**Product**
A radio-controlled toy bulldozer, built as a tracked loader with a lifting front bucket, a cab, an engine hood and a rear ripper that the child sets by hand. It is for children from six up.

**Why**
Our construction range has no vehicle that drives and also does a job. We sell it under our label; a contract maker builds it, so assembly must suit ordinary hand lines.

**Volume and cost**
- 60,000 a year
- Factory cost up to 8 euros, with battery, without transmitter

**Play**
- Drives at 0.2 m/s or more and turns on the spot
- Climbs from the floor onto a 15° board with a full bucket
- Lifts 50 g of dry sand without spilling it, to at least 80 mm clear under the bucket, in under 3 s
- The bucket stays up with the power off
- Engine sound and two front lamps
- 30 minutes of play per charge

**Size and mass**
- Bucket down: within 320 × 120 × 120 mm
- 550 g at most, empty

**Must fit**
- Our 3.7 V, 800 mAh lithium-ion pack: 15 mm across, 53 mm long, two-pole plug at 2.5 mm pitch. It is charged outside the toy by our USB lead.
- Our 2.4 GHz transmitter, a separate project; 20 m range indoors

**Safety and environment**
- Indoor use, on hard floors and short carpet
- EN 71-1 and IEC 62115; the battery is reached only with a tool, and no fastener can get lost
- A blocked bucket pushes with no more than 10 N, and blocking it damages nothing

## Design

**What the floor asks of the tracks**

The hardest drive case is not the ramp but the turn on the spot, where the tracks scrub sideways. I put the sprocket and idler axes 120 mm apart and the track centres 80 mm apart. With rubber gripping at a friction of about 1, each track must push weight × 120/4 / 80. At the brief's limit, 600 g with sand, that is 2.2 N. At 500 g it is 1.84 N. The 15° board takes only 4.9 N × sin 15° = 1.3 N from both tracks together. So mass matters more than slope, and I aim for 450 g empty with 2 mm walls.

Turning on the spot needs two independent drives. One motor with a steering clutch can stop a track but not reverse it. I use a 130-size brushed motor per track and the same type for the lift. The cost aim decides that: one cheap motor, bought three times.

The reduction is 28/8 × 28/10 × 28/10 × 26/10 = 71:1. At 0.7 mN m rated and 0.9 per mesh, the sprocket gets 0.0007 × 71.3 × 0.66 = 0.033 N m. At the belt's radius of 18.4 mm that is 1.8 N per track. At 850° a second the toy runs at 0.27 m/s.

Each motor is 37 mm long over terminals and shaft. End to end they take 74 mm. With walls and gaps, the 120 mm width would leave about 16 mm per track and no room for frames. Set lengthwise, they would need an angled gear stage. So they lie crosswise, side by side and facing opposite ways, in one split case inside a 53 mm hull. Their flats face each other 2.9 mm apart. The two trains share three 2 mm steel pins, and a bearing block between them carries the inner ends of both output gears.

**A belt without a tensioner**

A linked track would need 74 links and their pins per toy. An endless rubber belt with 37 shoes is one moulding per side. It is 6 mm shorter than its path, so it pulls with about 2.7 N, or 1.3 N at the worst of its tolerance. The return run goes slack at twice that, 2.6 N, while a track slips on the floor at about 2.2 N empty and 2.5 N with a full bucket. The margin is thin and not shown to hold, since rubber relaxes and mass and friction are estimates: aged belts have to be measured, and moulded shorter if they slacken. The stretch saves a tensioner. Lugs along both edges of the belt straddle the idler and rollers and keep it on; the sprocket's twelve long teeth drive the same lugs.

**Lifting sand without spilling it**

With the arms level, the sand acts about 126 mm ahead of the lift axis: 0.49 N × 0.126 m = 0.06 N m. Bucket and arms bring the total to an estimated 0.11 N m. For a fast lift I want about 30° a second, which means 1,824:1 from this motor. Spur stages of about 4:1 would take six. A worm on a 30-tooth wheel and three spur stages do it, and the worm should also hold the load: its lead angle is atan(1.57 / 18.85) = 4.8°.

A bucket fixed to the arms would tip through their full 56°. A second motor for tilt would add a gear train, a driver and a socket, which the cost aim doesn't allow. So a passive linkage levels it: a 44 mm rod from the body to a rocking lever with arms of 18.8 and 29.1 mm, then a 22 mm link to the bucket. The bucket points about 2° down at the lower stop and rolls back about 9° at the top. The price is that it can't be emptied by remote.

Something must give when the arms are blocked or reach a stop. Limit switches would add wires and do nothing for a trapped hand. A face clutch on the last pinion covers both. Six dogs with 25° ramps, under 10 N of spring, let go at about 0.27 N m at the arms. That is 0.27 / 0.099 = 2.7 N at the bucket pin. Friction in the grease moves the setting; I estimate 0.17 to 0.64 N m.

A 5 mm square steel shaft keys both arms to the toothed sector on the lift axis. A round shaft would need pins or splines to carry the torque.

**Where the battery, board and wires go**

The pack lies low, in a belly bay under the lift gearbox and ahead of the drive gearbox. Its cover has two tabs and one necked M2.5 screw that stays captive. The screw runs in a brass insert, because it is undone for every charge. The receiver board, 42 × 34 mm, sits under the cab floor with a resettable fuse for each motor. Hollow consoles beside the seat give the leads room to bow above their plugs, and the aerial ends free in the seat's back. The lamps sit in the cab under the visor, so no wire crosses a moving joint. The speaker faces slots in the belly, next to the slide switch.

**Materials and moulds**

At 60,000 a year, injection moulding pays for the shells, and it gives bosses, lips and bearing seats in the same shot, which a thermoformed body would not. The outside is ABS, which takes solvent bonding for rails, exhaust and ripper. The cab walls lean in by 2°, which is both the look and the draft. Windows and flanks need slides, four in the body's mould. Gears are acetal for low friction. One roller serves all eight places, and one reduction gear serves four. Headed steel pins and shafts are knurled and pressed in. All 24 tapping screws are one size, 2.3 × 8 mm.

The ripper swings on two pins, each braked by a squeezed O-ring: about 12 N mm together, against 1 N mm from its weight.

**Building it and opening it again**

The drive case is loaded on its right half, closed and set into the tub. Both sprocket shafts are pressed in at once, against each other, and they align the gearbox before it is screwed down. Idlers, rollers and frames follow, then the tracks are stretched on. Next come the lift gearbox and the board, then the body with lamps and cab floor. The loader is joined separately. Round pilots on its arms seat in slots in the cowl, and the square shaft goes through from the side. For service, one end screw comes out, the shaft is pushed through, and four screws from below free the body with the tracks still on.

**Check against the brief**

- Size: met. 280 × 105 × 106 mm as it stands, within 320 × 120 × 120 mm, and no more than 289 mm long as the arms swing.
- Mass: met by estimate, 450 g of 550 g allowed.
- Speed: met by calculation, 0.27 m/s for 0.2 asked.
- Turning on the spot: to be tested. It needs 1.84 N per track with sand, against 1.8 N rated and about 6 N stalled. A long turn draws about 0.51 A, and a warm fuse holds only 0.6 A. If it trips, the reduction must rise; the speed has room for that.
- 15° board: force met, 1.3 N of 3.6 N. The tail clears up to 20° with the ripper level or raised; the bucket must be lifted first, or its teeth meet the board. Track friction and balance are to be tested.
- Lift: height and time met by calculation, with more than 90 mm clear (80 asked) and 56° in 1.9 s (under 3 asked). Whether sand spills is to be tested.
- Holding with the power off: to be tested. The worm needs a friction of about 0.08 to lock.
- Blocked bucket: 2.7 N nominal, 6.5 N at the clutch's highest estimate, or about 8 N straight down near the lower stop, and about 1 N more from the weight on the way down. With the pin 81 mm ahead of the lift axis there, that makes 0.64 / 0.081 + 1 = 8.9 N. A 12 N spring could hold on up to 0.75 N m and push with 0.75 / 0.081 + 1 = 10.3 N, over the limit, so the clutch has 10 N. Its lowest setting, 0.17 N m, still lifts the full bucket's 0.11 N m. To be tested, because the spread is wide. The clutch slips before the motor stalls at 0.92 N m; whether its dogs survive repeated blocking needs an endurance run.
- Playing time: met by calculation. Two drives at 0.5 A, the lift a third of the time, and about 0.15 A for the rest make 1.3 A, so 0.8 Ah lasts about 36 minutes, over the 30 asked.
- Sound and lamps: two lamps and a speaker are fitted; the engine sound is to be tested once the controller has its software.
- Pack: size met. The bay is 56 mm long, 28 mm wide and 15.5 mm high over its cover. The socket is an SM type; whether the pack's plug matches has to be asked.
- Range, EN 71-1 and IEC 62115: to be tested. The captive screw answers the battery rule.
- Short carpet: not shown. The belly is 6.5 mm up; the pile's drag has to be measured.
- Hand lines: a trial build must show that the presses and hot staking suit them.
- Cost: not costed; parts and labour must be priced against the 8 euros. The common motor, passive tilt, missing tensioner and repeated parts serve it.

Weak spots that stay open: bearings and gears have no seals, so spilled sand can reach them; the shafts need sealing rings. A jammed track can slacken its belt, because the stalled sprocket pulls harder than the 5.4 N at which the return run goes loose; the controller must limit that pull. And 30 N pressed on the bucket's teeth at the upper stop gives an estimated 40 MPa in the arms' square sockets, close to what ABS bears, so the square must grow.

design.py (build123d, millimetres) builds the pieces and their assembly, and ends with product, the parts list, where each made piece names the folder of its shop programs. Its other words: bodies: what moves as one, the first standing still; joins: how the copies of a body hold; joints: a tree, each at 0 in the pose drawn; stops: copies that meet at the end of a range; loops: pins that close a linkage; couples: gears, screws, belts and cables; rolls: how it runs on the floor; cables: drawn only; order: each copy with the way it comes from, and how far; show: about six seconds of the product at work; along: threaded on before the wire is fixed; in_place: wound, tied or threaded where it sits; yearly: how many are made in a year; spec: the ratings, loads, sizes and flows of such a product; turn: leaves its place by turning; drives: what moves each axis; tools: tool points with their payload. Part 1 of 4:

FILE: design.py
"""Radio-controlled toy crawler loader, without its hand-held transmitter. x runs to the tail, z up; the left side is -y."""

import functools
import math

from build123d import *


# ---------------------------------------------------------------- shop sizes
WALL = 2  # hull, body and bucket
CASE_WALL = 1.5  # gear cases, ribs and trim
DRAFT, RIB_DRAFT, SHUT_OFF = 1, 0.6, 5  # the last where a mould's halves close on each other
PLAY = 0.2  # running fits between mouldings
GRIP, PINION_GRIP, PIN_GRIP = 0.05, 0.04, 0.03  # press fits: in general, on the motors, on the 2 mm pins
LEAD_IN, FUNNEL = 0.3, 0.5  # chamfers: in general, and where a fit is found blind
SLIP = 0.08  # bonded seats
SCREW_D, SCREW_L, SCREW_HEAD, SCREW_HEAD_H = 2.3, 8, 4.4, 1.9  # tapping screw for plastics
PILOT_D, PILOT_L, CLEAR_D, BOSS_D, WELL_D = 1.8, 7.5, 2.6, 4.8, 5

# ---------------------------------------------------------------- axes, as (x, z); all lie along y
SPROCKET = (60, 20)
IDLER = (-60, 20)
CARRIERS = [(34, 37.5), (-35, 42)]
BOGIES = [(-26, 9.2), (24, 9.2)]
LIFT = (-14, 67)
LIFT_RANGE = (-12, 44)
BUCKET_PIN = (-105, 29)
LEVER_PIN = (-78, 74)
LEVER_TOP = (-64, 86.5)
LEVER_FOOT = (-86, 46)
ROD_ANCHOR = (-26.5, 63.5)
BUCKET_EYE = (-108, 45)
RIPPER_PIN = (86, 26)
RIPPER_RANGE = (-40, 25)

# ---------------------------------------------------------------- tracks; a size ending in _W is a distance from the centre plane
TRACK_W, TRACK_WIDTH = 40, 20
WHEEL_R, WHEEL_WIDTH, ROLLER_R = 17.4, 12.4, 6.5
BAND, SHOE_H, GROUSER_H = 2, 0.5, 1.1
# The belt is 6 mm (1.7 %) shorter than its way round the wheels, and pulls with 2.7 N; moulded 0.7 % long and with the bearings' play taken up, with 1.3 N.
# Its return run goes slack at twice that, and the track slips on the floor at 2.2 N. It is drawn at its free length, so far inside each wheel's rim:
TRACK_PULL = 1
TRACK_BOW = 75  # radius in which the rubber bows from the front roller to the idler
SHOE = [(-3.7, 0), (-3.4, SHOE_H + GROUSER_H), (-2.1, SHOE_H + GROUSER_H), (-1.7, SHOE_H)]  # half a shoe: along the track, above the band
LUG_H, LUG_ROOT, LUG_TIP, LUG_WIDTH = 2.8, 3.8, 2.8, 3.4
SPROCKET_TEETH, SPROCKET_ROOT_R = 12, 13.4
TOOTH_ROOT, TOOTH_TIP, GUIDE_RIB, SPROCKET_SEAT_L = 2.8, 2.4, 1.6, 5.5
HUB_D, AXLE_D, AXLE_TIP_D, AXLE_KNURL = 7.6, 4.5, 3, 7  # shafts and axles are stepped, and pressed in up to the shoulder
SPROCKET_FACE_W, SPROCKET_BOLTS, SPROCKET_BOLT_R, HUB_BOSS_D = 47.5, 10, 9, 13
SHAFT_HEAD_D, SHAFT_HEAD_H, SHAFT_L = 8, 2, 38
AXLE_HEAD_D, AXLE_HEAD_H, AXLE_DOME, AXLE_L = 5.5, 2.3, 0.8, 25
IDLER_BOSS_W, IDLER_RING, IDLER_SPOKES = 35, (11.5, 13), 6
STUB_D, STUB_L, ROLLER_PEG_L, ROLLER_HUBS = 3, 2.1, 8.5, (5.4, 4.5)  # hubs: inner, outer
CARRIER_EAR, CARRIER_EAR_Z = (10, 6), 28.2  # the hull's ears for the carrier rollers: width at foot and top, height of the foot

FRAME_W = (50.3, 51.8)
FRAME_OUTLINE = [(-67.5, 12, 2), (-52, 8.5, 20), (-31, 8.5), (-28, 5.6, 2), (-24, 5.6, 2), (-21, 8.5), (19, 8.5), (22, 5.6, 2), (26, 5.6, 2), (29, 8.5), (42.5, 8.5, 1),
                 (42.5, 27.5, 1), (38, 27.5), (37, 41, 2.6), (31, 41, 2.6), (30.5, 27.5), (27.5, 27.5), (27.5, 31, 0.8), (24.5, 31, 0.8), (24.5, 27.5), (19, 27.5),
                 (17, 30.5, 1), (-29.5, 30.5), (-31.8, 45.5, 2.6), (-38, 45.5, 2.6), (-42, 28), (-68.5, 28.5, 6)]
FRAME_BOX = [(-41, 16, 2), (-18.5, 16, 1), (-15, 9, 2), (13, 9, 2), (16.5, 16, 1), (41, 16, 2), (41, 27.5, 2), (-41, 27.5, 2)]
FRAME_BOX_W = 26.7
FRAME_PEGS, FRAME_PEG_D, FRAME_PEG_W = [(-35, 21.75), (35, 21.75)], 8.6, 30
FRAME_FINS = [(-13, 41.5), (9, 40.5)]  # x and top of the uprights on the frame's deck
FRAME_FIN_W, FRAME_FIN_T, FRAME_EDGE_Z = (39, 45), 3, 30.3
FRAME_COVER = [(-11.5, 9.3), (18, 9.3), (18, 27), (16.5, 29.7), (-13.5, 29.7)]
FRAME_BLEND, FRAME_ROLL_Z = 0.7, 25.5  # the face's rounded edge; where the cover starts to roll inward
FRAME_PLATES = [(-5.4, 9, 14.5, 20.5), (-2, 7, 23, 25), (-10, -6.5, 16.5, 21)]
FRAME_RIVET_ROWS, FRAME_RIVETS, FRAME_RIVET_PITCH, RIVET_D = [(-5.5, 21.8), (-4.2, 17.5)], 4, 2.1, 0.9
FRAME_SEAM, FRAME_DIMPLES = [(-59, 12.9), (-49.5, 11.5), (-49.5, 10)], [(-20.3, 10.5), (-45, 12.5)]
FRAME_SLOTS = [(35.5, 38.5, 15.5, 20.5), (30, 32, 16, 21), (33, 35, 11, 14), (-44, -14, 22.6, 23.4)]
FRAME_RINGS = [(-48.5, 17.5, 8.5), (-29, 17.7, 6.5)]
FRAME_COILS, FRAME_COIL_Z = [-42.5, -39.5, -36.5, -21, -17.5, 20.5, 23.5, 26.5], (16, 19.5)
HUB_BOLTS, HUB_BOLT_R, BOLT_D = 8, 5.2, 1.2
TONGUE_X, TONGUE_Z, TONGUE_W = (-13, 11), (9, 10.6), 17.5
TONGUE_SCREWS = [(-9, 21), (7, 21)]  # x, w

# ---------------------------------------------------------------- hull
NOSE_X, TAIL_X, HULL_W, HULL_R = -68, 81.5, 26.5, 4
BELLY_Z, SEAM_Z = 6.5, 32
NOSE_CHAMFER = 11
LIP, LIP_H = 0.8, 1.5
BAY = (-35, 21, -14, 14)  # takes a 14500 pack, 15 x 53, and its plug
BAY_TOP, BAY_RIB_Y, COVER_T, COVER_LEDGE = 23.5, (1.6, 2.8), 1.5, 1
COVER_SCREW, COVER_TABS, COVER_TAB = (-41.5, -9), (-11, 11), (4, 1.8, 1.4)  # tab: width, top above the floor, reach
COVER_CUP_D, COVER_CUP_Z, COVER_WELL_D, TAB_PLAY = 8.2, 10.3, 5.6, 0.15  # sinks the screw's head
COVER_SCREW_L, COVER_THREAD_L, COVER_NECK_D, COVER_HOLE_D = 10, 4, 1.9, 2.1  # the hole keeps the necked screw captive (IEC 62115)
NUT_D, NUT_L, NUT_GRIP, NUT_TOP, NUT_BOSS_D = 3.5, 4, 0.08, 19, 6.6  # knurled brass insert M2.5, which the screw draws against its shoulder
NAIL_NOTCH, NAIL_NOTCH_H = (-38.5, -34, 2, 10), 2.6  # reaches under the cover's edge
BAY_WINDOW, BAY_SLOT = (7.8, 14.6, 3.7, 12.7), (16.2, 5.5, 2.6)  # the window passes the battery socket, the slot (x, y, width) grips its lead
BODY_SCREWS = [(-38, 19.5, 42), (74.5, 14, 56)]  # x, w, top of the well
BOARD_SCREW, BOARD_Z = (18, 10.5), 59.5
BOARD = (14, 56, -17, 17)
BOARD_T, BOARD_R, BOARD_HOLE = 1.6, 1.5, 2.7
BOARD_RESTS = (46, 54)  # ribs on the drive gearbox, clear of the sockets' pins
BOARD_SOCKETS = {"lamps": (25.2, -13), "speaker": (32.2, -13), "battery": (39.9, -13.4), "right motor": (50, -13), "lift motor": (34, 13), "left motor": (42, 13)}
PH_PITCH, PH_H, XH_PITCH, XH_H, AERIAL_AT = 2, 8, 2.5, 9.8, (16.5, 0)  # JST PH and XH sockets, and their heights with the plug in
FOOT_Z, FOOT_T = 30, 2.8  # the gear cases' feet
DRIVE_FOOT = (27.5, 19)
LIFT_FEET = [(-24, 17.8), (-1, 17.8)]
SPEAKER_AT, SOUND_SLOTS, SOUND_SLOT, SOUND_SLOT_R = (38, 3), (-7.4, -3.7, 0, 3.7, 7.4), 2.4, 8.6
SWITCH_AT, SWITCH_DISH = (35.5, -16.5), (8.5, 12.4, 2.5)  # slides crosswise, in a dish that is deeper than its lever
RIPPER_LUG_W, RIPPER_EYE_W, RIPPER_BOSS_D = (10, 13, 17), 11.2, 6.6  # lug's faces and arm's inside; floor of the pin's hole
RING_BORE, RING_CORD, RING_SEAT_D, RING_SEAT_L = 1.8, 1, 3.6, 1.3  # an O-ring, squeezed 20 %, brakes each pin: together 12 N mm against the ripper's 1

# ---------------------------------------------------------------- body
LEAN = 2
CAB_X, ROOF_Z = (-5.4, 45.5), 105.5
HOOD = [(40, 20), (90, 20), (90, 60.5), (54, 76), (40, 76)]
HOOD_Z, HOOD_R = 76, 2.5
FENDER = [(-72, 20), (4, 20), (4, 53.5), (-39.5, 53.5, 12), (-54.5, 36.5, 4), (-64, 36.5), (-72, 33.5)]
FENDER_Z = 53.5
COWL_W, COWL_Z = 16.2, 76.2
COWL = [(-72.2, 20), (4, 20), (4, COWL_Z), (-23.1, COWL_Z, 3), (-23.3, 61.4), (-25.3, 59.4), (-39.1, 59.4, 3)]
COWL_RIBS, COWL_RIB_W = [42, 47, 52], 11  # heights of the steps on the nose
TOWER = [(-29, 52), (-3, 52), (-3, COWL_Z), (-22.2, COWL_Z, 8), (-22.6, 58.5, 3), (-27.5, 56.5, 2)]
TOWER_W, TOWER_RING_D, TOWER_RING_H = (22, 24.2), 10.2, 0.8
BULKHEAD_X = -7.3  # closes the gaps behind the arms' roots
ANCHOR_EAR = [(-31, 58.5), (-22.3, 58.5), (-22.3, 66.8), (-29.6, 66.8, 3)]
DOOR_WINDOW = [(2.5, 59, 1.5), (19.5, 59, 2.5), (22.8, 72, 3), (22, 100.5, 1.5), (2.5, 100.5, 1.5)]
SIDE_WINDOW = [(24.6, 73.3, 1.5), (39.3, 73.3, 1.5), (38, 100.5, 1.5), (24, 100.5, 1.5)]
WINDSCREEN = [(-20.5, 77, 1.5), (20.5, 77, 1.5), (19.8, 103.2, 1), (-19.8, 103.2, 1)]  # y, z
REAR_WINDOW = [(-17, 79.5, 1.5), (17, 79.5, 1.5), (17, 95, 1.5), (-17, 95, 1.5)]
VISOR_X, VISOR_W, BRACKET_Z = (-6.8, 2), 25.5, 96.5
COOLER_X, COOLER_Z = 47, 96.5
COOLER_SLOTS = (-14, 0, 14)
ROOF_RIBS, ROOF_RIB_PITCH, ROOF_RIB_X, ROOF_RIB = 7, 5.5, (4, 40), (2.4, 0.5)
SEAM_GROOVE, SEAM_DEPTH = 0.8, 0.4
PANEL_SEAMS = [[(23.5, 35), (23.5, 70.5)], [(26, 69.5), (47, 69.5), (50, 72)], [(53, 72), (60.5, 64), (60.5, 35)], [(1.5, 56.5), (21.5, 56.5)],
               [(8, 44), (8, 52)], [(17, 53), (17, 48), (20, 48)], [(41, 40), (41, 53)], [(53.6, 63.1), (58.7, 65.9)]]
SIDE_VENTS = [(56, 58, 50, 61), (72.5, 75, 45, 61.5), (43.3, 44.8, 97.8, 103)]
HOOD_DIMPLE, VISOR_DIMPLE, DIMPLE_D = (54.3, 70), (0.8, 104.5), (2, 1)
SIDE_LOUVRES, SIDE_LOUVRE_X = [46, 50, 54, 58], (63, 70.5)
DOOR_FITTINGS = [(25.2, 28.2, 54.5, 57), (25.2, 27, 65, 67.5)]
GRILLE_BARS, GRILLE_Z, GRILLE_PITCH, GRILLE_W = 7, 39, 3.4, 19
GRAB_X, GRAB_Z, GRAB_SPAN, GRAB_REACH, GRAB_BAR = 0.2, 76, 38, 9.7, 2
GRAB_PEG_D = 2.2
EXHAUST_X, MUFFLER_D, MUFFLER_H, STACK_D, SPIGOT_D = 50, 8.6, 8, 4.6, 5.6
STACK = [(0, MUFFLER_H - 1), (0, 13.5), (4.5, 17)]

INSERT_WALL, INSERT_Z, INSERT_RIM, INSERT_STEP_X = 1.2, 57, 0.8, 27
LAMP_W, LAMP_Z, LAMP_SOCKET = 14, 100.6, 5.7
FLOOR_X, FLOOR_Z, FLOOR_W = (0, 41.5), 74, 21.9
FLOOR_SCREW, FLOOR_EAR_Z = (50.3, 19.8), 64.5
FLOOR_NOTCH_W = (19.2, 18.4)  # at the skirt's foot and top; the lamps' lead drops through it
DASH = ((0.8, 11.5, -16, 16), 77)  # plan and top
SEAT = ((21, 40.2, -8, 8), 78.5)
SEAT_BACK, SEAT_SHOULDER_R = ((33.5, 40.2, -8, 8), 90.5), 5.5
CONSOLE = ((14, 40.2, 9.5, 20.6), 77.5)  # hollow over the board's plugs
CONSOLE_WAY = (11, 17)  # open at the back, for the leads' bows
STICK_AT, STICK_D, STICK_Z = (17, 14), 3.2, 83

# The ripper is swung by hand. Its arm's edge lies RIPPER_EDGE_R outside these corners and the two stops.
RIPPER_ARM, RIPPER_NOSE_X, RIPPER_EDGE_R = [(100, 20), (114.5, 21.4), (114.5, 25.4), (104, 26.8), (94, 30)], 83.3, 1.5
RIPPER_STOP_Z = (19, 35)  # where heel and horn meet the tail
RIPPER_WINDOW = [(92, 21.5, 1), (100.5, 22.2, 1), (100.5, 26, 1), (92, 28.8, 1)]
RIPPER_T, BEAM_X, BEAM_Z, BEAM_H = 3, (103, 113.5), 23.5, 7
BEAM_PEGS, PEG_D = (105.5, 111), 2.6
SHANKS, SHANK = (-12, 0, 12), [(107, BEAM_Z), (108.5, 20), (110.5, 17.6, 1), (115, 20), (118, 22), (118, BEAM_Z)]

# ---------------------------------------------------------------- loader
ARM_W = (16.5, 19.6, 21, 21.5)  # rim's edge, plate's inside, plate's outside, raised panel
ARM = [(-7.7, 60.6, 6), (-7.7, 73.3, 6), (-73, 74, 4), (-105.5, 34.5, 3), (-112.5, 27.5, 4.5), (-104, 21.5, 6), (-85, 34.5, 25), (-68.5, 56.5, 14)]
ARM_PANEL = [(-24, 62.3, 1), (-24, 71.3, 1), (-71.7, 71.8, 3), (-98, 38.5, 1), (-94.5, 32.5, 1), (-86.5, 36.5, 10), (-69.7, 58.6, 15)]
ARM_HUB_D = 11.8  # runs into the rim
ARM_PILOT_D, ARM_PILOT_W, ARM_SLOT_D = 10, 13.9, 10.8  # the hub's inner end, and the slot in the cowl that leads it onto the lift axis
ARM_RIBS = [[(-26, 61), (-26, 72.5)], [(-50, 58.5), (-50, 73)], [(-91, 50), (-81.5, 42)]]
ARM_RAIL = [(-36, 67.5), (-41.5, 78.5), (-73.5, 79.5), (-86, 67.5), (-79.5, 55.5)]
RAIL_D, RAIL_BEND, RAIL_POST_X, RAIL_EYE_D, RAIL_PEG_D = 2.8, 4, -58, 5, 2.4
CROSSBAR, CROSSBAR_SECTION, CROSSBAR_WALL, CROSSBAR_SPIGOT_W = (-68.5, 63), (14, 9), 1.7, 14
LIFT_SCREW_COLLAR, TOWER_HOLE_D = (6.5, 0.5), 7.4
# 30 N on the teeth at the upper stop are 4.7 N m: 40 MPa in each arm's square and 47 MPa in the sector's.
LIFT_SQUARE, LIFT_CORNER_R, LIFT_GRIP, LIFT_TIP_D, SECTOR_GRIP_W = 5, 0.25, 0.03, 4.4, 6  # key steel, a push fit without play
M_D, M_PITCH, M_CLEAR_D, M_HEAD = 2.5, 0.45, 2.8, (5, 2.1)  # M2.5 screws, with the pan head of ISO 7045
LIFT_SCREW_L, LIFT_TAP_L, LIFT_DRILL = 5, 6, (2.05, 7.5)
PIN_HEAD_D, PIN_HEAD_H = 3.6, 0.9
PIN_D, PIN_LENGTHS, PIN_KNURL = 2, (8, 11.6), 1.8
LINK_W, FORK_W, EAR_W, EYE_R = 2, (2.2, 4), (4.2, 5.8), 2.8
# Each running eye lies off its pin by nearly all its play, so that the bucket is level as it hangs on the pins.
EYE_SHIFT, LEVER_EYE_WAY, ARM_EYE_WAY = 0.08, 160, 150
LEVER = [(-88.6, 41, 3), (-82.6, 42, 3), (-80, 57, 20), (-73.5, 70.5, 4), (-72, 76.5, 5), (-58.8, 85.6, 3), (-63.5, 91.4, 3), (-83, 80.5, 3), (-86.3, 72.5, 4), (-88.8, 55, 30)]
LEVER_WEB_Z, LEVER_POCKET_Z = (51, 87.5), (74, 78.5)
ROD_BOW, ROD_BARREL = 2.2, (0.18, 0.58, 6.4)  # the ram's barrel: from and to as shares of its length, depth
BUCKET_W, BUCKET_SIDE_W, BUCKET_MOUTH_X, BUCKET_PULL = 52.5, 51.8, -151, 10
BUCKET_SHELL = [(-151, 20.3), (-118, 22, 3), (-112.6, 38.5, 16), (-118, 65, 15), (-141, 74.4), (-155, 60)]
BUCKET_SIDE = [(-151, 20.3), (-118, 22), (-117.3, 26.5), (-112.8, 38.5, 9), (-115.6, 47), (-118.2, 66.5, 7), (-141, 74.4), (-155, 60)]
BUCKET_MOUTH = [(-151, 20.3), (-151, 23.6), (-146.6, 29, 8), (-138, 69.5), (-141.4, 72), (-141, 74.4)]
BUCKET_STRIP = [(-141, 19), (-132.3, 72.5)]
BUCKET_EDGE_X, BUCKET_STEP = -135, 0.4  # cutting edge and side strips are set off on the inside too
BUCKET_RIBS, BUCKET_RIB_PITCH, BUCKET_RIB_Z = 8, 11.5, 50
BUCKET_LUG = [(-117.5, 24), (-101, 24.8, 4), (-101, 33, 4), (-114.5, 40)]
BUCKET_TOP_LUG = [(-115, 41), (-104.8, 41.7, 3), (-104.8, 48, 3), (-117, 53)]
BUCKET_LOAD = (-132, 32)  # the middle of a load of sand
TEETH, TOOTH_PITCH, TOOTH_WIDTH, END_TOOTH_WIDTH = 9, 11.9, 8, 9.6
TOOTH = [(-162, 19.9), (-151, 20.3), (-133, 21.4), (-133, 23.2), (-149.5, 25.4), (-162, 21.3)]
TOOTH_POCKET, END_TOOTH_POCKET = (-159.5, -151.5, 3, 22.3), (-157, -153, 1.8, 23.5)  # from, to, width, floor

# ---------------------------------------------------------------- gearing
PRESSURE, SHIFT, BACKLASH, FINE = 20, 0.35, 0.12, 0.5
GEAR_PIN_D, PIN_SEAT, CASE_SEAT, CASE_SEAT_GRIP_L = 2, 2.05, 2.1, 3  # the pins' seats in the centre bearing and in the cases
GEAR_BORE, GEAR_HUB_D, GEAR_COLLAR_D, GEAR_FACE, THRUST = 2.15, 3.8, 4.2, 2, 0.3
MOTOR_TEETH, PINION_TEETH, WHEEL_TEETH, OUTPUT_TEETH, OUTPUT_MODULE = 8, 10, 28, 26, 0.6
DRIVE_ANGLES = (142, 105, 90)  # from the sprocket's axis to the third gear's, on to the second's and the first's
MOTOR_FACE_W, MOTOR_RISE, MOTOR_PINION_L, FIRST_GEAR_W, GEAR_STEP, PINION_L = 12.5, 1.5, 4, 18.4, 2.5, 3.2
MOTOR_RIBS = [[(5, 8.1), (5, 12)], [(5.4, -8.4), (10, -13)]]  # outward and up from a drive motor's axis
WIRE_FENCE, WIRE_FENCE_W = [(-0.7, -10.5), (-0.7, 6.8)], 15.8  # likewise; keeps its leads off the gears
OUTPUT_W, OUTPUT_RIM_R, LAST_PINION_W, JOURNAL_D, INNER_JOURNAL = (8.3, 12.9), 5.4, 8, 6, (4, 0.4, 6)
DRIVE_W, DRIVE_PIN_L = (21.9, 23.4), 45
DRIVE_ROOM = [(32.2, 36, 4), (53, 10.9, 7), (68.9, 10.9, 8), (68.9, 25, 4), (65.8, 30, 3), (65.8, 56, 4), (32.2, 56, 4)]
DRIVE_WIRE_W, DRIVE_WIRE_WAY_W, SPACER_BLADE = 19.5, 16.5, (2.85, 4.4)
DRIVE_EARS = [(36, 24.3), (70.2, 50), (27.8, 50)]
EAR_T, EAR_BOSS_L, EAR_SPIGOT = 3, 7, (3.6, 0.8)
WORM_D, WORM_L, WORM_FROM, WORM_MESH, WORM_WHEEL_TEETH, WORM_WHEEL_FACE = 6, 10, 2.2, 8.6, 30, 2.4
LIFT_WHEEL_TEETH, CLUTCH_WHEEL_TEETH, CLUTCH_TEETH, SECTOR_TEETH, SECTOR_CUT, COARSE = 38, 40, 12, 48, 10, 0.8
LIFT_ANGLES, MOTOR_SLANT = (-60, 197, 189), 50  # from the lift axis to the clutch, on to the lift gear and the worm wheel
LIFT_W, LIFT_PIN_SPAN, LIFT_JOURNAL_D, LIFT_HUB_D, LIFT_SHOULDER_W = (12, 13.5), 25, 9.2, 10.4, 10.3
WORM_PINION_S, LIFT_WHEEL_S, LIFT_PINION_S, CLUTCH_WHEEL_S = (6.5, 10), (7.5, 9.5), 3.3, (4, 7)  # _S: toward the left from the centre plane
DOG_S, CLUTCH_PINION_S, SPRING_S, COLLAR_S, STAKE_S, SECTOR_S = 2.6, -3, -8.5, -10, -10.8, (-2.8, 1.6)
DOGS, DOG_H, DOG_CREST, DOG_RAMP, DOG_R, GROOVE_R = 6, 0.6, 0.6, 25, (3.9, 6.2), (3.5, 7.2)  # the ramps rise at that angle from the joint face; the grooves run out past the dogs at both ends
SLEEVE_D, STUD_D, STAKE_D, COLLAR_D = 4.65, 3.9, 5.4, 7.6
SPRING_WIRE, SPRING_D, SPRING_COILS, SPRING_FREE = 0.7, 7.2, 3, 8.85  # presses with 9.9 N, and with 11.7 N on the dogs' crests
CLUTCH_TORQUE = 0.27  # N m at the arms before the greased dogs ride over: 0.17 to 0.64 as friction varies; a full bucket needs 0.11 and the motor stalls at 0.92
SECTOR_RIM_R, STOP_R, STOP_D = 15.5, 17, 4
SECTOR_FLAT = 4.75  # a flat on the hub keeps the gate's stub off the case
LIFT_ROOM_TOP = [(9.3, 31.2, 9), (9.3, 47, 5), (7, 71.8, 2), (-19.4, 72.55, 5.2), (-19.4, 59.5, 1), (-23.5, 55.5, 1), (-37.2, 55.5, 2)]
LIFT_EARS = [(11.8, 67), (13.3, 40), (-42.2, 18.6)]
CRADLE_RIBS = (5, 16)  # behind the motor's face
LIFT_WIRE_WAY = (-28.6, -22.2, -7.3, -2.3)  # along and across the motor; passes a PH plug

# ---------------------------------------------------------------- bought units
MOTOR_D, MOTOR_FLATS, MOTOR_L, MOTOR_REAR_BOSS = 20.1, 15.1, 25, (10, 2)  # 130-size can with its end cap
MOTOR_TABS, MOTOR_TAB_R, MOTOR_SHAFT_D, MOTOR_SHAFT_L, MOTOR_BOSS_D, MOTOR_BOSS_H = 3, 6.6, 2, 9, 6.1, 1.6
CAPACITOR_D, CAPACITOR_T, CAPACITOR_OFF, LEAD_D = 3.4, 1.8, 6.2, 0.45
PACK_D, PACK_L = 15, 53  # 14500 cell with its protection board, in shrink sleeve
SOCKET, PLUG = (12, 8, 6), (7, 7, 5)  # two-pole SM connector, 2.5 pitch
SOCKET_X, LEAD_SLOT = -6, 4.4
MOTOR_RATED, MOTOR_STALLED, MESH_YIELD = 0.0007, 0.0024, 0.9  # N m; stalled behind cell, fuses and bridge
SPEAKER_D, SPEAKER_H, SPEAKER_RIM, SPEAKER_CUP = 23, 4.5, 1.8, 11
SLIDE_SWITCH_L = 12.7  # body length along the travel
SLIDE_SWITCH_W = 6.9  # body width
SLIDE_SWITCH_H = 8  # body height, along the lever
SLIDE_SWITCH_TURN = 0  # 0: lever up from the board, 90: lever level with the board
SLIDE_SWITCH_MID = 4.0  # height of the body's middle above the board
SLIDE_SWITCH_LEVER = 4  # how far the lever stands out
SLIDE_SWITCH_LEVER_X = 4  # lever size along the travel
SLIDE_SWITCH_LEVER_Y = 3  # lever size across
SLIDE_SWITCH_TRAVEL = 4  # travel from one position to the next
SLIDE_SWITCH_WAYS = 2  # positions
SLIDE_SWITCH_PINS = [[-4.7, 0], [0, 0], [4.7, 0]]  # pins' places on the board, x and y
SLIDE_SWITCH_PEGS = []  # x of the frame's solder legs, if it has them
SLIDE_SWITCH_PIN = 1.2  # pin width
SWITCH_PIN_L = 3.2
LED_D, LED_FLANGE, LED_H, LED_LEADS = 3, 3.8, 5.2, 4
BATTERY_WIRE, MOTOR_WIRE, SIGNAL_WIRE = 1.2, 1, 0.7  # 24, 26 and 30 AWG


# ================================================================ geometry
def polar(at, radius, angle):
    return at[0] + radius * math.cos(math.radians(angle)), at[1] + radius * math.sin(math.radians(angle))


def bearing(a, b):
    return math.degrees(math.atan2(b[1] - a[1], b[0] - a[0]))


def tan(angle):
    return math.tan(math.radians(angle))


def corners(x0, x1, y0, y1, r=0):
    return [(x0, y0, r), (x1, y0, r), (x1, y1, r), (x0, y1, r)]


def inset(points, by):
    """The corners of the outline that lies so far inside this one."""
    ring = [Vector(p[0], p[1]) for p in points]
    way = math.copysign(1, sum(a.cross(b).Z for a, b in zip(ring, ring[1:] + ring[:1])))
    moved = []
    for k, point in enumerate(points):
        a, b = (ring[k] - ring[k - 1]).normalized(), (ring[(k + 1) % len(ring)] - ring[k]).normalized()
        corner = ring[k] + Vector(-a.Y - b.Y, a.X + b.X) * (way * by / (1 + a.dot(b)))
        radius = point[2] if len(point) > 2 else 0
        moved.append((corner.X, corner.Y, radius and max(radius - by * math.copysign(1, way * a.cross(b).Z), 0.6)))
    return moved


def outline(points):
    """A sketch through these corners; a third number rounds its corner."""
    with BuildSketch() as sketch:
        Polygon(*[p[:2] for p in points], align=None)
        for point in points:
            if len(point) > 2 and point[2]:
                fillet(sketch.vertices().sort_by_distance((*point[:2], 0))[0], point[2])
    return sketch.sketch


def oblong(x0, x1, y0, y1, r=0):
    return outline(corners(x0, x1, y0, y1, r))


def discs(d, *places):
    with BuildSketch() as sketch:
        with Locations(*[p[:2] for p in places or [(0, 0)]]):
            Circle(d / 2)
    return sketch.sketch


def strokes(width, *lines):
    """A sketch of round-ended bars along these polylines."""
    with BuildSketch() as sketch:
        for line in lines:
            for a, b in zip(line, line[1:]):
                with Locations(((a[0] + b[0]) / 2, (a[1] + b[1]) / 2)):
                    SlotCenterToCenter(math.dist(a, b), width, bearing(a, b))
    return sketch.sketch


def patterned(sketch, count):
    with BuildSketch() as ring:
        with PolarLocations(0, count):
            add(sketch)
    return ring.sketch


def pair(*places):
    return [(x, side * w) for x, w, *_ in places for side in (-1, 1)]


def prism(sketches, start, end, taper=0, plane=Plane.XY, tip=0):
    """Sketches extruded from one height over the plane to another; the taper draws them in toward the end, the tip chamfers it."""
    faces = [face for sketch in (sketches if isinstance(sketches, list) else [sketches]) for face in sketch.faces()]
    up = (0, 0, math.copysign(1, end - start))
    with BuildPart() as feature:
        for face in faces:
            block = extrude(face, abs(end - start), dir=up, mode=Mode.PRIVATE).solid()
            walls = [wall for wall in block.faces() if wall.bounding_box().size.Z > abs(end - start) / 2]
            block = block.draft(walls, Plane((0, 0, 0), z_dir=up), taper) if taper else block
            add(block.chamfer(tip, None, block.faces().sort_by(Axis((0, 0, 0), up))[-1].outer_wire().edges()) if tip else block)
    return plane.offset(start) * feature.part


def pad(sketches, start, end, taper=0, plane=Plane.XY, twin=None, mode=Mode.ADD, tip=0):
    """Adds a prism to the part in hand, and its mirror image about the twin plane."""
    solid = prism(sketches, start, end, taper, plane, tip)
    add([solid, solid.mirror(twin)] if twin else solid, mode=mode)


pocket = functools.partial(pad, mode=Mode.SUBTRACT)
trim = functools.partial(pad, mode=Mode.INTERSECT)


def cored(d, places, floor, mouth, plane=Plane.XY, twin=None, mode=Mode.SUBTRACT):
    """Holes that a core pin leaves: d across at the floor, widening by the draft toward the mouth."""
    pad(discs(d, *places), floor, mouth, -RIB_DRAFT, plane, twin, mode)


def pilots(places, mouth, floor, plane=Plane.XY, twin=None, mode=Mode.SUBTRACT):
    cored(PILOT_D - abs(mouth - floor) * tan(RIB_DRAFT), places, floor, mouth, plane, twin, mode)


def lead_in(d, places, mouth, depth, plane=Plane.XY, twin=None, mode=Mode.SUBTRACT):
    """Chamfers the mouths of holes; the depth's sign is the way in."""
    pad(discs(d + 2 * abs(depth), *places), mouth, mouth + 1.5 * depth, 45, plane, twin, mode)


def bore(d, places, low, high):
    """Holes right through, chamfered at both ends."""
    pocket(discs(d, *places), low, high)
    lead_in(d, places, low, LEAD_IN)
    lead_in(d, places, high, -LEAD_IN)


CENTRE = [(0, 0)]
SIDE = Plane.XZ  # sketches in (x, z), heights toward the left
END = Plane.YZ  # sketches in (y, z), heights along x
FLANK = Plane((0, -HULL_W - SEAM_Z * tan(LEAN), 0), (1, 0, 0), (0, -1, tan(LEAN)))  # the body's leaning left side
ROLLERS = CARRIERS + BOGIES
FLOOR_TOP = BELLY_Z + WALL
PRESS_HOLE = PIN_D - PIN_GRIP
ROLLER_SHOULDER = FRAME_W[0] - PLAY - TRACK_W
ROLLER_BOSS_W = TRACK_W - ROLLER_SHOULDER - PLAY


def side_at(z):
    return HULL_W - (z - SEAM_Z) * tan(LEAN)


def tail_at(z):
    return TAIL_X - abs(z - SEAM_Z) * tan(LEAN if z > SEAM_Z else DRAFT)


def front_at(z):
    return CAB_X[0] + (z - SEAM_Z) * tan(LEAN)


# ================================================================ gear trains
def centres(module, *teeth):
    return module * sum(teeth) / 2


def meshed(at, teeth, phase, other_at, other_teeth):
    """The angle of a tooth of the other gear, when a tooth of this one stands at phase."""
    line = bearing(at, other_at)
    return line + 180 + 180 / other_teeth - (phase - line) * teeth / other_teeth


THIRD = polar(SPROCKET, centres(OUTPUT_MODULE, PINION_TEETH, OUTPUT_TEETH), DRIVE_ANGLES[0])
SECOND = polar(THIRD, centres(FINE, PINION_TEETH, WHEEL_TEETH), DRIVE_ANGLES[1])
FIRST = polar(SECOND, centres(FINE, PINION_TEETH, WHEEL_TEETH), DRIVE_ANGLES[2])
MOTOR_AT = {side: polar(FIRST, centres(FINE, MOTOR_TEETH, WHEEL_TEETH), angle) for side, angle in ((1, 180 - MOTOR_RISE), (-1, MOTOR_RISE))}  # side 1 is the left
THIRD_PHASE = meshed(SPROCKET, OUTPUT_TEETH, 0, THIRD, PINION_TEETH)
SECOND_PHASE = meshed(THIRD, WHEEL_TEETH, THIRD_PHASE, SECOND, PINION_TEETH)
FIRST_PHASE = meshed(SECOND, WHEEL_TEETH, SECOND_PHASE, FIRST, PINION_TEETH)
MOTOR_PHASE = {side: meshed(FIRST, WHEEL_TEETH, FIRST_PHASE, at, MOTOR_TEETH) for side, at in MOTOR_AT.items()}
DRIVE_PINS = [FIRST, SECOND, THIRD]
DRIVE_LEVELS = [FIRST_GEAR_W - k * GEAR_STEP for k in range(3)]
DRIVE_RATIO = WHEEL_TEETH / MOTOR_TEETH * (WHEEL_TEETH / PINION_TEETH) ** 2 * OUTPUT_TEETH / PINION_TEETH
OUTPUT_SHOULDER_W = DRIVE_LEVELS[2] + GEAR_FACE + 1
SHAFT_HEAD_W = TRACK_W + TRACK_WIDTH / 2

CLUTCH = polar(LIFT, centres(COARSE, CLUTCH_TEETH, SECTOR_TEETH), LIFT_ANGLES[0])
LIFT_GEAR = polar(CLUTCH, centres(FINE, PINION_TEETH, CLUTCH_WHEEL_TEETH), LIFT_ANGLES[1])
WORM_WHEEL = polar(LIFT_GEAR, centres(FINE, PINION_TEETH, LIFT_WHEEL_TEETH), LIFT_ANGLES[2])
WORM_AT = polar(WORM_WHEEL, (FINE * WORM_WHEEL_TEETH + WORM_D) / 2, MOTOR_SLANT + 90)
LIFT_MOTOR = polar(WORM_AT, -WORM_MESH, MOTOR_SLANT)
SECTOR_MID = LIFT_ANGLES[0] + sum(LIFT_RANGE) / 2
SECTOR_HALF = 180 * SECTOR_CUT / SECTOR_TEETH
LIFT_STOPS = [polar(LIFT, STOP_R, SECTOR_MID - end + way * (SECTOR_HALF + math.degrees(math.asin(STOP_D / 2 / STOP_R)))) for end, way in zip(LIFT_RANGE, (1, -1))]
CLUTCH_PHASE = meshed(LIFT, SECTOR_TEETH, SECTOR_MID + 180 / SECTOR_TEETH, CLUTCH, CLUTCH_TEETH)
LIFT_GEAR_PHASE = meshed(CLUTCH, CLUTCH_WHEEL_TEETH, CLUTCH_PHASE, LIFT_GEAR, PINION_TEETH)
WORM_WHEEL_PHASE = meshed(LIFT_GEAR, LIFT_WHEEL_TEETH, LIFT_GEAR_PHASE, WORM_WHEEL, PINION_TEETH)
WORM_LEAD = math.pi * FINE
WORM_PHASE = WORM_WHEEL_TEETH * (WORM_WHEEL_PHASE - MOTOR_SLANT - 90) - 90 - 360 * (WORM_MESH - WORM_FROM) / WORM_LEAD
LIFT_PINS = [WORM_WHEEL, LIFT_GEAR, CLUTCH]
LIFT_RATIO = WORM_WHEEL_TEETH * LIFT_WHEEL_TEETH * CLUTCH_WHEEL_TEETH / PINION_TEETH**2 * SECTOR_TEETH / CLUTCH_TEETH


def by_motor(along, across):
    """A place in the side view, measured from the middle of the lift motor's face."""
    return polar(polar(LIFT_MOTOR, along, MOTOR_SLANT), across, MOTOR_SLANT + 90)


MOTOR_ROOM, MOTOR_BACK = MOTOR_FLATS / 2 + PLAY, -MOTOR_L - MOTOR_TABS - 1
LIFT_ROOM = [(*by_motor(MOTOR_BACK, MOTOR_ROOM), 2), (*by_motor(MOTOR_BACK, -MOTOR_ROOM), 2), (*by_motor(-6.1, -MOTOR_ROOM), 1), *LIFT_ROOM_TOP]


def gear(teeth, module, shift=0.0):
    """A sketch of involute teeth, one of them on +x."""
    pressure, pitch = math.radians(PRESSURE), teeth * module / 2
    base, root, tip = pitch * math.cos(pressure), pitch - module * (1.25 - shift), pitch + module * (shift + (0.85 if shift > 0 else 1))
    start = max(base, root)

    def flank(radius, tooth, hand):
        roll = math.acos(min(base / radius, 1))
        half = (math.pi / 2 + 2 * shift * math.tan(pressure) - BACKLASH / 2 / module) / teeth + math.tan(pressure) - pressure - math.tan(roll) + roll
        return polar((0, 0), radius, tooth * 360 / teeth + hand * math.degrees(half))

    edges = []
    for tooth in range(teeth):
        for hand in (-1, 1):
            edges.append(Edge.make_three_point_arc(*(flank(r, tooth, hand) for r in (start, (start + tip) / 2, tip))))
            if root < start:
                edges.append(Edge.make_line(flank(root, tooth, hand), flank(start, tooth, hand)))
        edges += [Edge.make_line(flank(tip, tooth, -1), flank(tip, tooth, 1)), Edge.make_line(flank(root, tooth, 1), flank(root, tooth + 1, -1))]
    with BuildSketch() as sketch:
        make_face(edges)
    return sketch.sketch


def compound_gear(wheel, pinion, pinion_l):
    """A wheel on z = 0 with its thrust collar above and its pinion below."""
    with BuildPart() as part:
        extrude(wheel, GEAR_FACE)
        extrude(pinion, -pinion_l)
        pad(discs(GEAR_COLLAR_D), GEAR_FACE, GEAR_FACE + THRUST)
        bore(GEAR_BORE, CENTRE, -pinion_l, GEAR_FACE + THRUST)
    return part.part


def make_motor_pinion():
    with BuildPart() as pinion:
        extrude(gear(MOTOR_TEETH, FINE, SHIFT), MOTOR_PINION_L)
        Hole((MOTOR_SHAFT_D - PINION_GRIP) / 2)
        lead_in(MOTOR_SHAFT_D - PINION_GRIP, CENTRE, 0, LEAD_IN)
    return pinion.part


def make_reduction_gear():
    return compound_gear(gear(WHEEL_TEETH, FINE, -SHIFT), gear(PINION_TEETH, FINE, SHIFT), PINION_L)


def make_third_gear():
    return compound_gear(gear(WHEEL_TEETH, FINE, -SHIFT), gear(PINION_TEETH, OUTPUT_MODULE, SHIFT), DRIVE_LEVELS[2] - LAST_PINION_W)


def make_output_gear():
    journal, tip, shoulder = INNER_JOURNAL
    with BuildPart() as wheel:
        pad(gear(OUTPUT_TEETH, OUTPUT_MODULE, -SHIFT), *OUTPUT_W)
        pad(discs(JOURNAL_D + 0.7), OUTPUT_W[1], OUTPUT_SHOULDER_W, RIB_DRAFT)
        pad(discs(JOURNAL_D), OUTPUT_SHOULDER_W, DRIVE_W[1], RIB_DRAFT, tip=FUNNEL)
        pad(discs(JOURNAL_D), OUTPUT_W[0], shoulder)
        pad(discs(journal), shoulder, tip, RIB_DRAFT, tip=LEAD_IN)
        for face, depth in zip(OUTPUT_W, (1.2, -1.2)):
            pocket(discs(2 * OUTPUT_RIM_R) - discs(JOURNAL_D + 0.8), face, face + depth, DRAFT)
        seat = SHAFT_HEAD_W - SHAFT_L - 0.5
        pocket(discs(AXLE_TIP_D - GRIP), seat, seat + AXLE_KNURL + 1)
        cored(AXLE_TIP_D + 0.1, CENTRE, seat + AXLE_KNURL + 1, DRIVE_W[1])
        lead_in(AXLE_TIP_D + 0.1, CENTRE, DRIVE_W[1], -LEAD_IN)
        cored(1.8, CENTRE, tip + 2, seat)
    return wheel.part


def make_centre_bearing():
    """Sits on two gear pins between the trains, spaces them and carries the output gears' inner journals. Its blade is keyed between the motors' flats and spaces the first gears."""
    journal, _, shoulder = INNER_JOURNAL
    x, half, top = FIRST[0], SPACER_BLADE[0] / 2, FIRST[1] - GEAR_PIN_D / 2 - PLAY
    with BuildPart() as block:
        pad([strokes(GEAR_HUB_D + 0.6, [SECOND, THIRD, SPROCKET]), oblong(x - 1, x + 1, SECOND[1], top - 1)], -1, 1)
        pad(oblong(x - half, x + half, top - SPACER_BLADE[1], top, 0.5), 0, DRIVE_LEVELS[0] - PINION_L - PLAY, RIB_DRAFT, twin=Plane.XY)
        for at, d, end in ((SECOND, GEAR_HUB_D + 0.8, DRIVE_LEVELS[1] - PINION_L - PLAY), (THIRD, GEAR_HUB_D + 1, LAST_PINION_W - PLAY)):
            pad(discs(d, at), 0, end, RIB_DRAFT, twin=Plane.XY)
            cored(PIN_SEAT, [at], 0, end, twin=Plane.XY)
            lead_in(PIN_SEAT, [at], end, -FUNNEL, twin=Plane.XY)
        pad(discs(journal + 2 * CASE_WALL, SPROCKET), 0, shoulder - PLAY, RIB_DRAFT, twin=Plane.XY)
        pocket(discs(journal + PLAY, SPROCKET), shoulder, 0, RIB_DRAFT, twin=Plane.XY)
        lead_in(journal + PLAY, [SPROCKET], shoulder - PLAY, -LEAD_IN, twin=Plane.XY)
    return block.part


def make_worm():
    """Single start, right hand. Its groove starts on +x at z = 0."""
    root, tip = WORM_D / 2 - 1.25 * FINE, WORM_D / 2 + 0.9 * FINE
    half = lambda r: WORM_LEAD / 4 + BACKLASH / 4 + (r - WORM_D / 2) * tan(PRESSURE)
    section = Plane.XZ * outline([(root, -half(root)), (tip + 0.05, -half(tip + 0.05)), (tip + 0.05, half(tip + 0.05)), (root, half(root))])
    with BuildLine() as turn:
        Helix(WORM_LEAD, WORM_LEAD, WORM_D / 2)
    with BuildPart() as worm:
        pad(discs(2 * tip), 0, WORM_L)
        groove = sweep(section, turn.line, is_frenet=True, mode=Mode.PRIVATE)
        for k in range(-1, math.ceil(WORM_L / WORM_LEAD) + 1):
            add(Pos(0, 0, k * WORM_LEAD) * groove, mode=Mode.SUBTRACT, clean=False)
        Hole((MOTOR_SHAFT_D - PINION_GRIP) / 2)
        lead_in(MOTOR_SHAFT_D - PINION_GRIP, CENTRE, 0, LEAD_IN)
    return worm.part


def make_worm_wheel():
    with BuildPart() as wheel:
        extrude(gear(WORM_WHEEL_TEETH, FINE), WORM_WHEEL_FACE / 2, both=True)
        pad(discs(6.5), WORM_WHEEL_FACE / 2, WORM_PINION_S[0], RIB_DRAFT)
        pad(gear(PINION_TEETH, FINE, SHIFT), *WORM_PINION_S)
        pad(discs(GEAR_COLLAR_D), -WORM_WHEEL_FACE / 2, -WORM_WHEEL_FACE / 2 - THRUST)
        bore(GEAR_BORE, CENTRE, -WORM_WHEEL_FACE / 2 - THRUST, WORM_PINION_S[1])
    return wheel.part


def make_lift_gear():
    return compound_gear(gear(LIFT_WHEEL_TEETH, FINE, -SHIFT), gear(PINION_TEETH, FINE, SHIFT), LIFT_WHEEL_S[0] - LIFT_PINION_S)


def dogs(radii, height):
    """A ring of radial ridges that stand on the clutch's joint face."""
    base, root = CLUTCH_WHEEL_S[0], DOG_CREST / 2 + DOG_H / tan(DOG_RAMP)
    crest = root - height / tan(DOG_RAMP)
    with BuildPart() as ring:
        ridge = prism(outline([(-root, base), (root, base), (crest, base + height), (-crest, base + height)]), radii[0] - 0.5, radii[1], plane=END)
        with PolarLocations(0, DOGS):
            add(ridge)
        trim(discs(2 * radii[1]) - discs(2 * radii[0]), base, base + height)
    return ring.part


def clutch_wheel_blank(end):
    """The clutch wheel as moulded, with a plain stud to this end."""
    with BuildPart() as wheel:
        pad(gear(CLUTCH_WHEEL_TEETH, FINE, -SHIFT), *CLUTCH_WHEEL_S)
        pad(discs(GEAR_COLLAR_D), CLUTCH_WHEEL_S[1], CLUTCH_WHEEL_S[1] + THRUST)
        pad(discs(SLEEVE_D), CLUTCH_WHEEL_S[0], SPRING_S, RIB_DRAFT)
        pad(discs(STUD_D), SPRING_S, end)
        add(dogs(GROOVE_R, DOG_H + PLAY / 2), mode=Mode.SUBTRACT)
        Hole(GEAR_BORE / 2)
        lead_in(GEAR_BORE, CENTRE, CLUTCH_WHEEL_S[1] + THRUST, -LEAD_IN)
        cored(GEAR_BORE, CENTRE, CLUTCH_PINION_S, end)
    return wheel.part


def make_clutch_wheel():
    """Its stud is hot-staked over the collar, on a pin that keeps the bore."""
    with BuildPart() as wheel:
        add(clutch_wheel_blank(STAKE_S))
        pad(discs(STAKE_D) - discs(STUD_D - 0.5), COLLAR_S, STAKE_S)
        lead_in(GEAR_BORE, CENTRE, STAKE_S, FUNNEL)
    return wheel.part


def make_clutch_pinion():
    with BuildPart() as pinion:
        pad(gear(CLUTCH_TEETH, COARSE, SHIFT), CLUTCH_PINION_S, DOG_S)
        pad(discs(2 * DOG_R[1] + 0.6), DOG_S, CLUTCH_WHEEL_S[0])
        add(dogs(DOG_R, DOG_H))
        pocket(discs(SLEEVE_D + PLAY), CLUTCH_WHEEL_S[0], CLUTCH_PINION_S, RIB_DRAFT)
        lead_in(SLEEVE_D + PLAY, CENTRE, CLUTCH_WHEEL_S[0], -LEAD_IN)
    return pinion.part


def make_clutch_spring():
    with BuildPart() as spring:
        pad(discs(SPRING_D), 0, CLUTCH_PINION_S - SPRING_S)
        Hole(SPRING_D / 2 - SPRING_WIRE)
    return spring.part


def make_clutch_collar():
    with BuildPart() as collar:
        pad(discs(COLLAR_D), COLLAR_S, SPRING_S)
        Hole((STUD_D + PLAY / 2) / 2)
        lead_in(STUD_D + PLAY / 2, CENTRE, COLLAR_S, LEAD_IN)
    return collar.part


def lift_square(grip=0):
    """The lift shaft's section, or with a grip its socket's."""
    half = (LIFT_SQUARE - grip) / 2
    return oblong(-half, half, -half, half, LIFT_CORNER_R - grip / 2)


def sector_fan():
    hands = [SECTOR_MID - SECTOR_HALF, SECTOR_MID + SECTOR_HALF]
    root = LIFT_HUB_D / 2 - PLAY
    return [polar((0, 0), radius, angle) for radius, angle in ((root, hands[0] - 55), (9, hands[0] + 7), (SECTOR_RIM_R - 3, hands[0] + 7), (SECTOR_RIM_R, hands[0]), (30, hands[0]),
                                                               (30, hands[1]), (SECTOR_RIM_R, hands[1]), (root, hands[1] + 70))]


def make_lift_sector():
    """The lift axis' hub with the last wheel's teeth, in the attitude that it has in the product."""
    with BuildPart() as sector:
        pad(gear(SECTOR_TEETH, COARSE, -SHIFT).rotate(Axis.Z, SECTOR_MID + 180 / SECTOR_TEETH), *SECTOR_S)
        trim(outline(sector_fan()), *SECTOR_S)
        for face, depth in zip(SECTOR_S, (0.5, -0.5)):
            pocket(discs(2 * SECTOR_RIM_R + 1), face, face + depth)
        pad(discs(LIFT_HUB_D), 0, LIFT_SHOULDER_W, RIB_DRAFT, twin=Plane.XY)
        pocket(oblong(-LIFT_HUB_D, -SECTOR_FLAT, -3, 3), 0, LIFT_SHOULDER_W, -RIB_DRAFT, twin=Plane.XY)
        pad(discs(LIFT_JOURNAL_D), LIFT_SHOULDER_W, LIFT_W[1], RIB_DRAFT, twin=Plane.XY, tip=FUNNEL)
        pocket(lift_square(LIFT_GRIP), -SECTOR_GRIP_W, SECTOR_GRIP_W)
        pocket(lift_square(LIFT_GRIP), SECTOR_GRIP_W, LIFT_W[1], -DRAFT, twin=Plane.XY)
        lead_in(LIFT_SQUARE + PLAY, CENTRE, LIFT_W[1], -1, twin=Plane.XY)
    return sector.part


def case_half(room, widths, ears, side):
    """A gear case's half shell, open at z = 0. The left one has the screws' seats, the right one their bosses and spigots."""
    with BuildPart() as half:
        pad(outline(inset(room, -CASE_WALL)), 0, widths[1], RIB_DRAFT)
        ties = [[ear, tuple(outline(room).wire().closest_points((*ear, 0))[0])[:2]] for ear in ears]
        pad(strokes(BOSS_D + 0.6, *ties), 0, EAR_T if side > 0 else EAR_BOSS_L, 0 if side > 0 else RIB_DRAFT)
        pocket(outline(room), 0, widths[0], RIB_DRAFT)
        if side > 0:
            pocket(discs(EAR_SPIGOT[0] + 0.1, *ears), 0, EAR_SPIGOT[1] + PLAY)
            lead_in(EAR_SPIGOT[0] + 0.1, ears, 0, LEAD_IN)
            pocket(discs(CLEAR_D, *ears), 0, EAR_T)
        else:
            pad(discs(EAR_SPIGOT[0], *ears), 0, -EAR_SPIGOT[1], tip=LEAD_IN)
            pilots(ears, -EAR_SPIGOT[1], EAR_BOSS_L - 1)
    return half.part

def foot(x0, x1, screw, start):
    """A gear case's foot: a flange with a slot for its screw."""
    x, w = screw
    swell = (w - start) * tan(RIB_DRAFT)
    pad(oblong(x0, x1, FOOT_Z - swell, FOOT_Z + FOOT_T + swell), start, w + 3, RIB_DRAFT)
    pocket(outline([(x - CLEAR_D / 2, w - CLEAR_D / 2, 1.2), (x + CLEAR_D / 2, w - CLEAR_D / 2, 1.2), (x + CLEAR_D / 2 + 0.1, w + 4), (x - CLEAR_D / 2 - 0.1, w + 4)]), 0.5 - FOOT_Z, -0.5 - FOOT_Z - FOOT_T, plane=SIDE)


def pin_seats(pins, mouths, end, side):
    """The gear pins are pressed into the right half, and stand upright in it; the left half finds them by funnels."""
    floor = end + 0.1 if side > 0 else end - CASE_SEAT_GRIP_L
    for at, mouth in zip(pins, mouths):
        if mouth < floor:
            cored(CASE_SEAT, [at], floor, mouth)
        lead_in(PIN_SEAT, [at], mouth, FUNNEL if side > 0 else LEAD_IN)
    if side < 0:
        pocket(discs(GEAR_PIN_D - PIN_GRIP, *pins), end, floor)


def by_drive_motor(side, line):
    """Places in the side view, measured outward and up from a drive motor's axis."""
    return [(MOTOR_AT[side][0] - side * out, MOTOR_AT[side][1] + up) for out, up in line]


def drive_case(side):
    inner, outer = DRIVE_W
    seat, bosses = MOTOR_FACE_W + 0.1, [level + GEAR_FACE + THRUST + PLAY for level in DRIVE_LEVELS]
    with BuildPart() as case:
        foot(DRIVE_FOOT[0] - 3, 36.5, DRIVE_FOOT, 0)
        pocket(outline(inset(DRIVE_ROOM, -0.5)), 0, outer)
        add(case_half(DRIVE_ROOM, DRIVE_W, DRIVE_EARS, side))
        with BuildPart():
            pad([oblong(x - CASE_WALL / 2, x + CASE_WALL / 2, DRIVE_ROOM[-1][1] + 0.5, BOARD_Z + 1) for x in BOARD_RESTS], 0, BOARD[3] - 1, RIB_DRAFT)
            trim(oblong(*BOARD[:2], 0, BOARD_Z), 0, outer)
        with BuildPart():  # a sleeve that centres one motor's front boss, open toward the first gear
            pad(discs(MOTOR_BOSS_D + 3, MOTOR_AT[side]), inner, seat, RIB_DRAFT)
            pocket(discs(MOTOR_BOSS_D + 0.1, MOTOR_AT[side]), seat, inner, RIB_DRAFT)
            lead_in(MOTOR_BOSS_D + 0.1, [MOTOR_AT[side]], seat, LEAD_IN)
            pocket(discs(FINE * WHEEL_TEETH + 2, FIRST), seat, inner, RIB_DRAFT)
        with BuildPart():  # ribs that hold both cans along their length, against the centre bearing's blade
            pad(strokes(CASE_WALL, *[by_drive_motor(hand, rib) for hand in MOTOR_AT for rib in MOTOR_RIBS]), inner, 0, RIB_DRAFT)
            trim(outline(inset(DRIVE_ROOM, -0.5)), 0, inner)
            for at in MOTOR_AT.values():
                cored(MOTOR_D + PLAY, [at], seat, 0)
                lead_in(MOTOR_D + 2 * PLAY, [at], 0, FUNNEL)
        pad(strokes(1.2, by_drive_motor(-side, WIRE_FENCE)), inner, WIRE_FENCE_W, RIB_DRAFT)
        for at, end in zip(DRIVE_PINS, bosses):
            pad(discs(GEAR_HUB_D + 0.3, at), inner, end, RIB_DRAFT)
        pad(discs(JOURNAL_D + 3, SPROCKET), inner, OUTPUT_SHOULDER_W + PLAY, RIB_DRAFT)
        pocket(discs(JOURNAL_D + PLAY, SPROCKET), OUTPUT_SHOULDER_W, outer + 0.1, RIB_DRAFT)
        pin_seats(DRIVE_PINS, bosses, DRIVE_PIN_L / 2, side)
        pocket(drive_wire_way(-side), outer, DRIVE_WIRE_WAY_W, SHUT_OFF)
        if side < 0:
            mirror(about=Plane.XY, mode=Mode.REPLACE)
    return case.part


def drive_wire_way(side):
    """Passes a PH plug."""
    x, top = MOTOR_AT[side][0], DRIVE_ROOM[-1][1]
    return oblong(x - 3.7, x + 3.7, top - 2.5, top + 3, 1)


def make_drive_case_left():
    return drive_case(1)


def make_drive_case_right():
    return drive_case(-1)


def lift_case(side):
    inner, outer = LIFT_W
    across = lambda a0, a1, b0=-MOTOR_ROOM - 0.5: outline([by_motor(a0, b0), by_motor(a1, b0), by_motor(a1, MOTOR_ROOM + 0.5), by_motor(a0, MOTOR_ROOM + 0.5)])
    along_motor = Plane((*LIFT_MOTOR, 0), (0, 0, 1), (*polar((0, 0), 1, MOTOR_SLANT), 0))
    seats = (WORM_PINION_S[1], LIFT_WHEEL_S[1] + THRUST, CLUTCH_WHEEL_S[1] + THRUST) if side > 0 else (WORM_WHEEL_FACE / 2 + THRUST, -LIFT_PINION_S, -STAKE_S)
    with BuildPart() as case:
        add(case_half(LIFT_ROOM, LIFT_W, LIFT_EARS, side))
        with BuildPart():  # the motor's cradle
            pad([across(-a - CASE_WALL, -a) for a in CRADLE_RIBS] + [across(0.1, 0.1 + CASE_WALL, -4.8)], inner, 0, RIB_DRAFT)
            pocket(discs(MOTOR_D + PLAY), 0, -MOTOR_L, plane=along_motor)
            pocket(discs(MOTOR_BOSS_D + 0.1), 0, 2, plane=along_motor)
            pad(across(-MOTOR_L - 0.1 - CASE_WALL, -MOTOR_L - 0.1, -2), inner, MOTOR_TAB_R + 1.6, RIB_DRAFT)
        for at, seat in zip(LIFT_PINS, seats):
            pad(discs(GEAR_HUB_D + 0.9, at), inner, seat + PLAY, RIB_DRAFT)
        pad(discs(LIFT_JOURNAL_D + 3, LIFT), inner, LIFT_SHOULDER_W + PLAY)
        pad(discs(STOP_D, *LIFT_STOPS), 0, inner, -RIB_DRAFT)
        pocket(discs(LIFT_JOURNAL_D + PLAY, LIFT), LIFT_SHOULDER_W, outer + 0.1, RIB_DRAFT)
        pin_seats(LIFT_PINS, [seat + PLAY for seat in seats], LIFT_PIN_SPAN / 2, side)
        cored(STOP_D - 2.2, LIFT_STOPS, CASE_WALL, outer)
        if side < 0:
            pocket(outline([(*by_motor(a, b), r) for a, b, r in corners(*LIFT_WIRE_WAY, 0.6)]), inner, outer)
        for screw in LIFT_FEET:
            foot(screw[0] - 4, screw[0] + 4, screw, inner + 0.5)
        if side < 0:
            mirror(about=Plane.XY, mode=Mode.REPLACE)
    return case.part


def make_lift_case_left():
    return lift_case(1)


def make_lift_case_right():
    return lift_case(-1)


# ================================================================ hull and body
HULL_PLAN = corners(NOSE_X, TAIL_X, -HULL_W, HULL_W, HULL_R)
TUB_PROFILE = [(NOSE_X + NOSE_CHAMFER, BELLY_Z), (TAIL_X + 5, BELLY_Z), (TAIL_X + 5, SEAM_Z + 5), (NOSE_X - 5, SEAM_Z + 5), (NOSE_X - 5, BELLY_Z + NOSE_CHAMFER + 5)]
BAY_PLAN = corners(*BAY, 1.5)
BAY_ROOF = BAY_TOP + CASE_WALL
SWITCH_PLAN = corners(SWITCH_AT[0] - SLIDE_SWITCH_W / 2, SWITCH_AT[0] + SLIDE_SWITCH_W / 2, SWITCH_AT[1] - SLIDE_SWITCH_L / 2, SWITCH_AT[1] + SLIDE_SWITCH_L / 2)
SWITCH_SEAT_Z = FLOOR_TOP + SWITCH_DISH[2]
SWITCH_PLACE = Pos(*SWITCH_AT, SWITCH_SEAT_Z + SLIDE_SWITCH_H) * Rot(0, 0, -90) * Rot(180, 0, 0)  # lever down
RING_SEAT_W = RIPPER_LUG_W[2] - PLAY - RING_SEAT_L
SOCKET_Y = (BAY_RIB_Y[1] + BAY[3]) / 2
SOCKET_TOP = BELLY_Z + COVER_T + SOCKET[2] + PLAY / 2
PACK_AT = (BAY[0] + 0.5, (BAY[2] + BAY_RIB_Y[0]) / 2, BELLY_Z + COVER_T + PACK_D / 2)


def tub_solid(wall=0):
    with BuildPart() as solid:
        pad(outline(inset(HULL_PLAN, wall)), SEAM_Z, BELLY_Z, DRAFT)
        trim(outline(inset(TUB_PROFILE, wall)), -HULL_W, HULL_W, plane=SIDE)
    return solid.part


def tub_posts():
    """Each screw post that is cored from below: place, height of its foot and of its top."""
    return [(at, BELLY_Z, FOOT_Z) for at in pair(DRIVE_FOOT, *LIFT_FEET)] + [(at, BAY_TOP, BOARD_Z) for at in pair(BOARD_SCREW)]
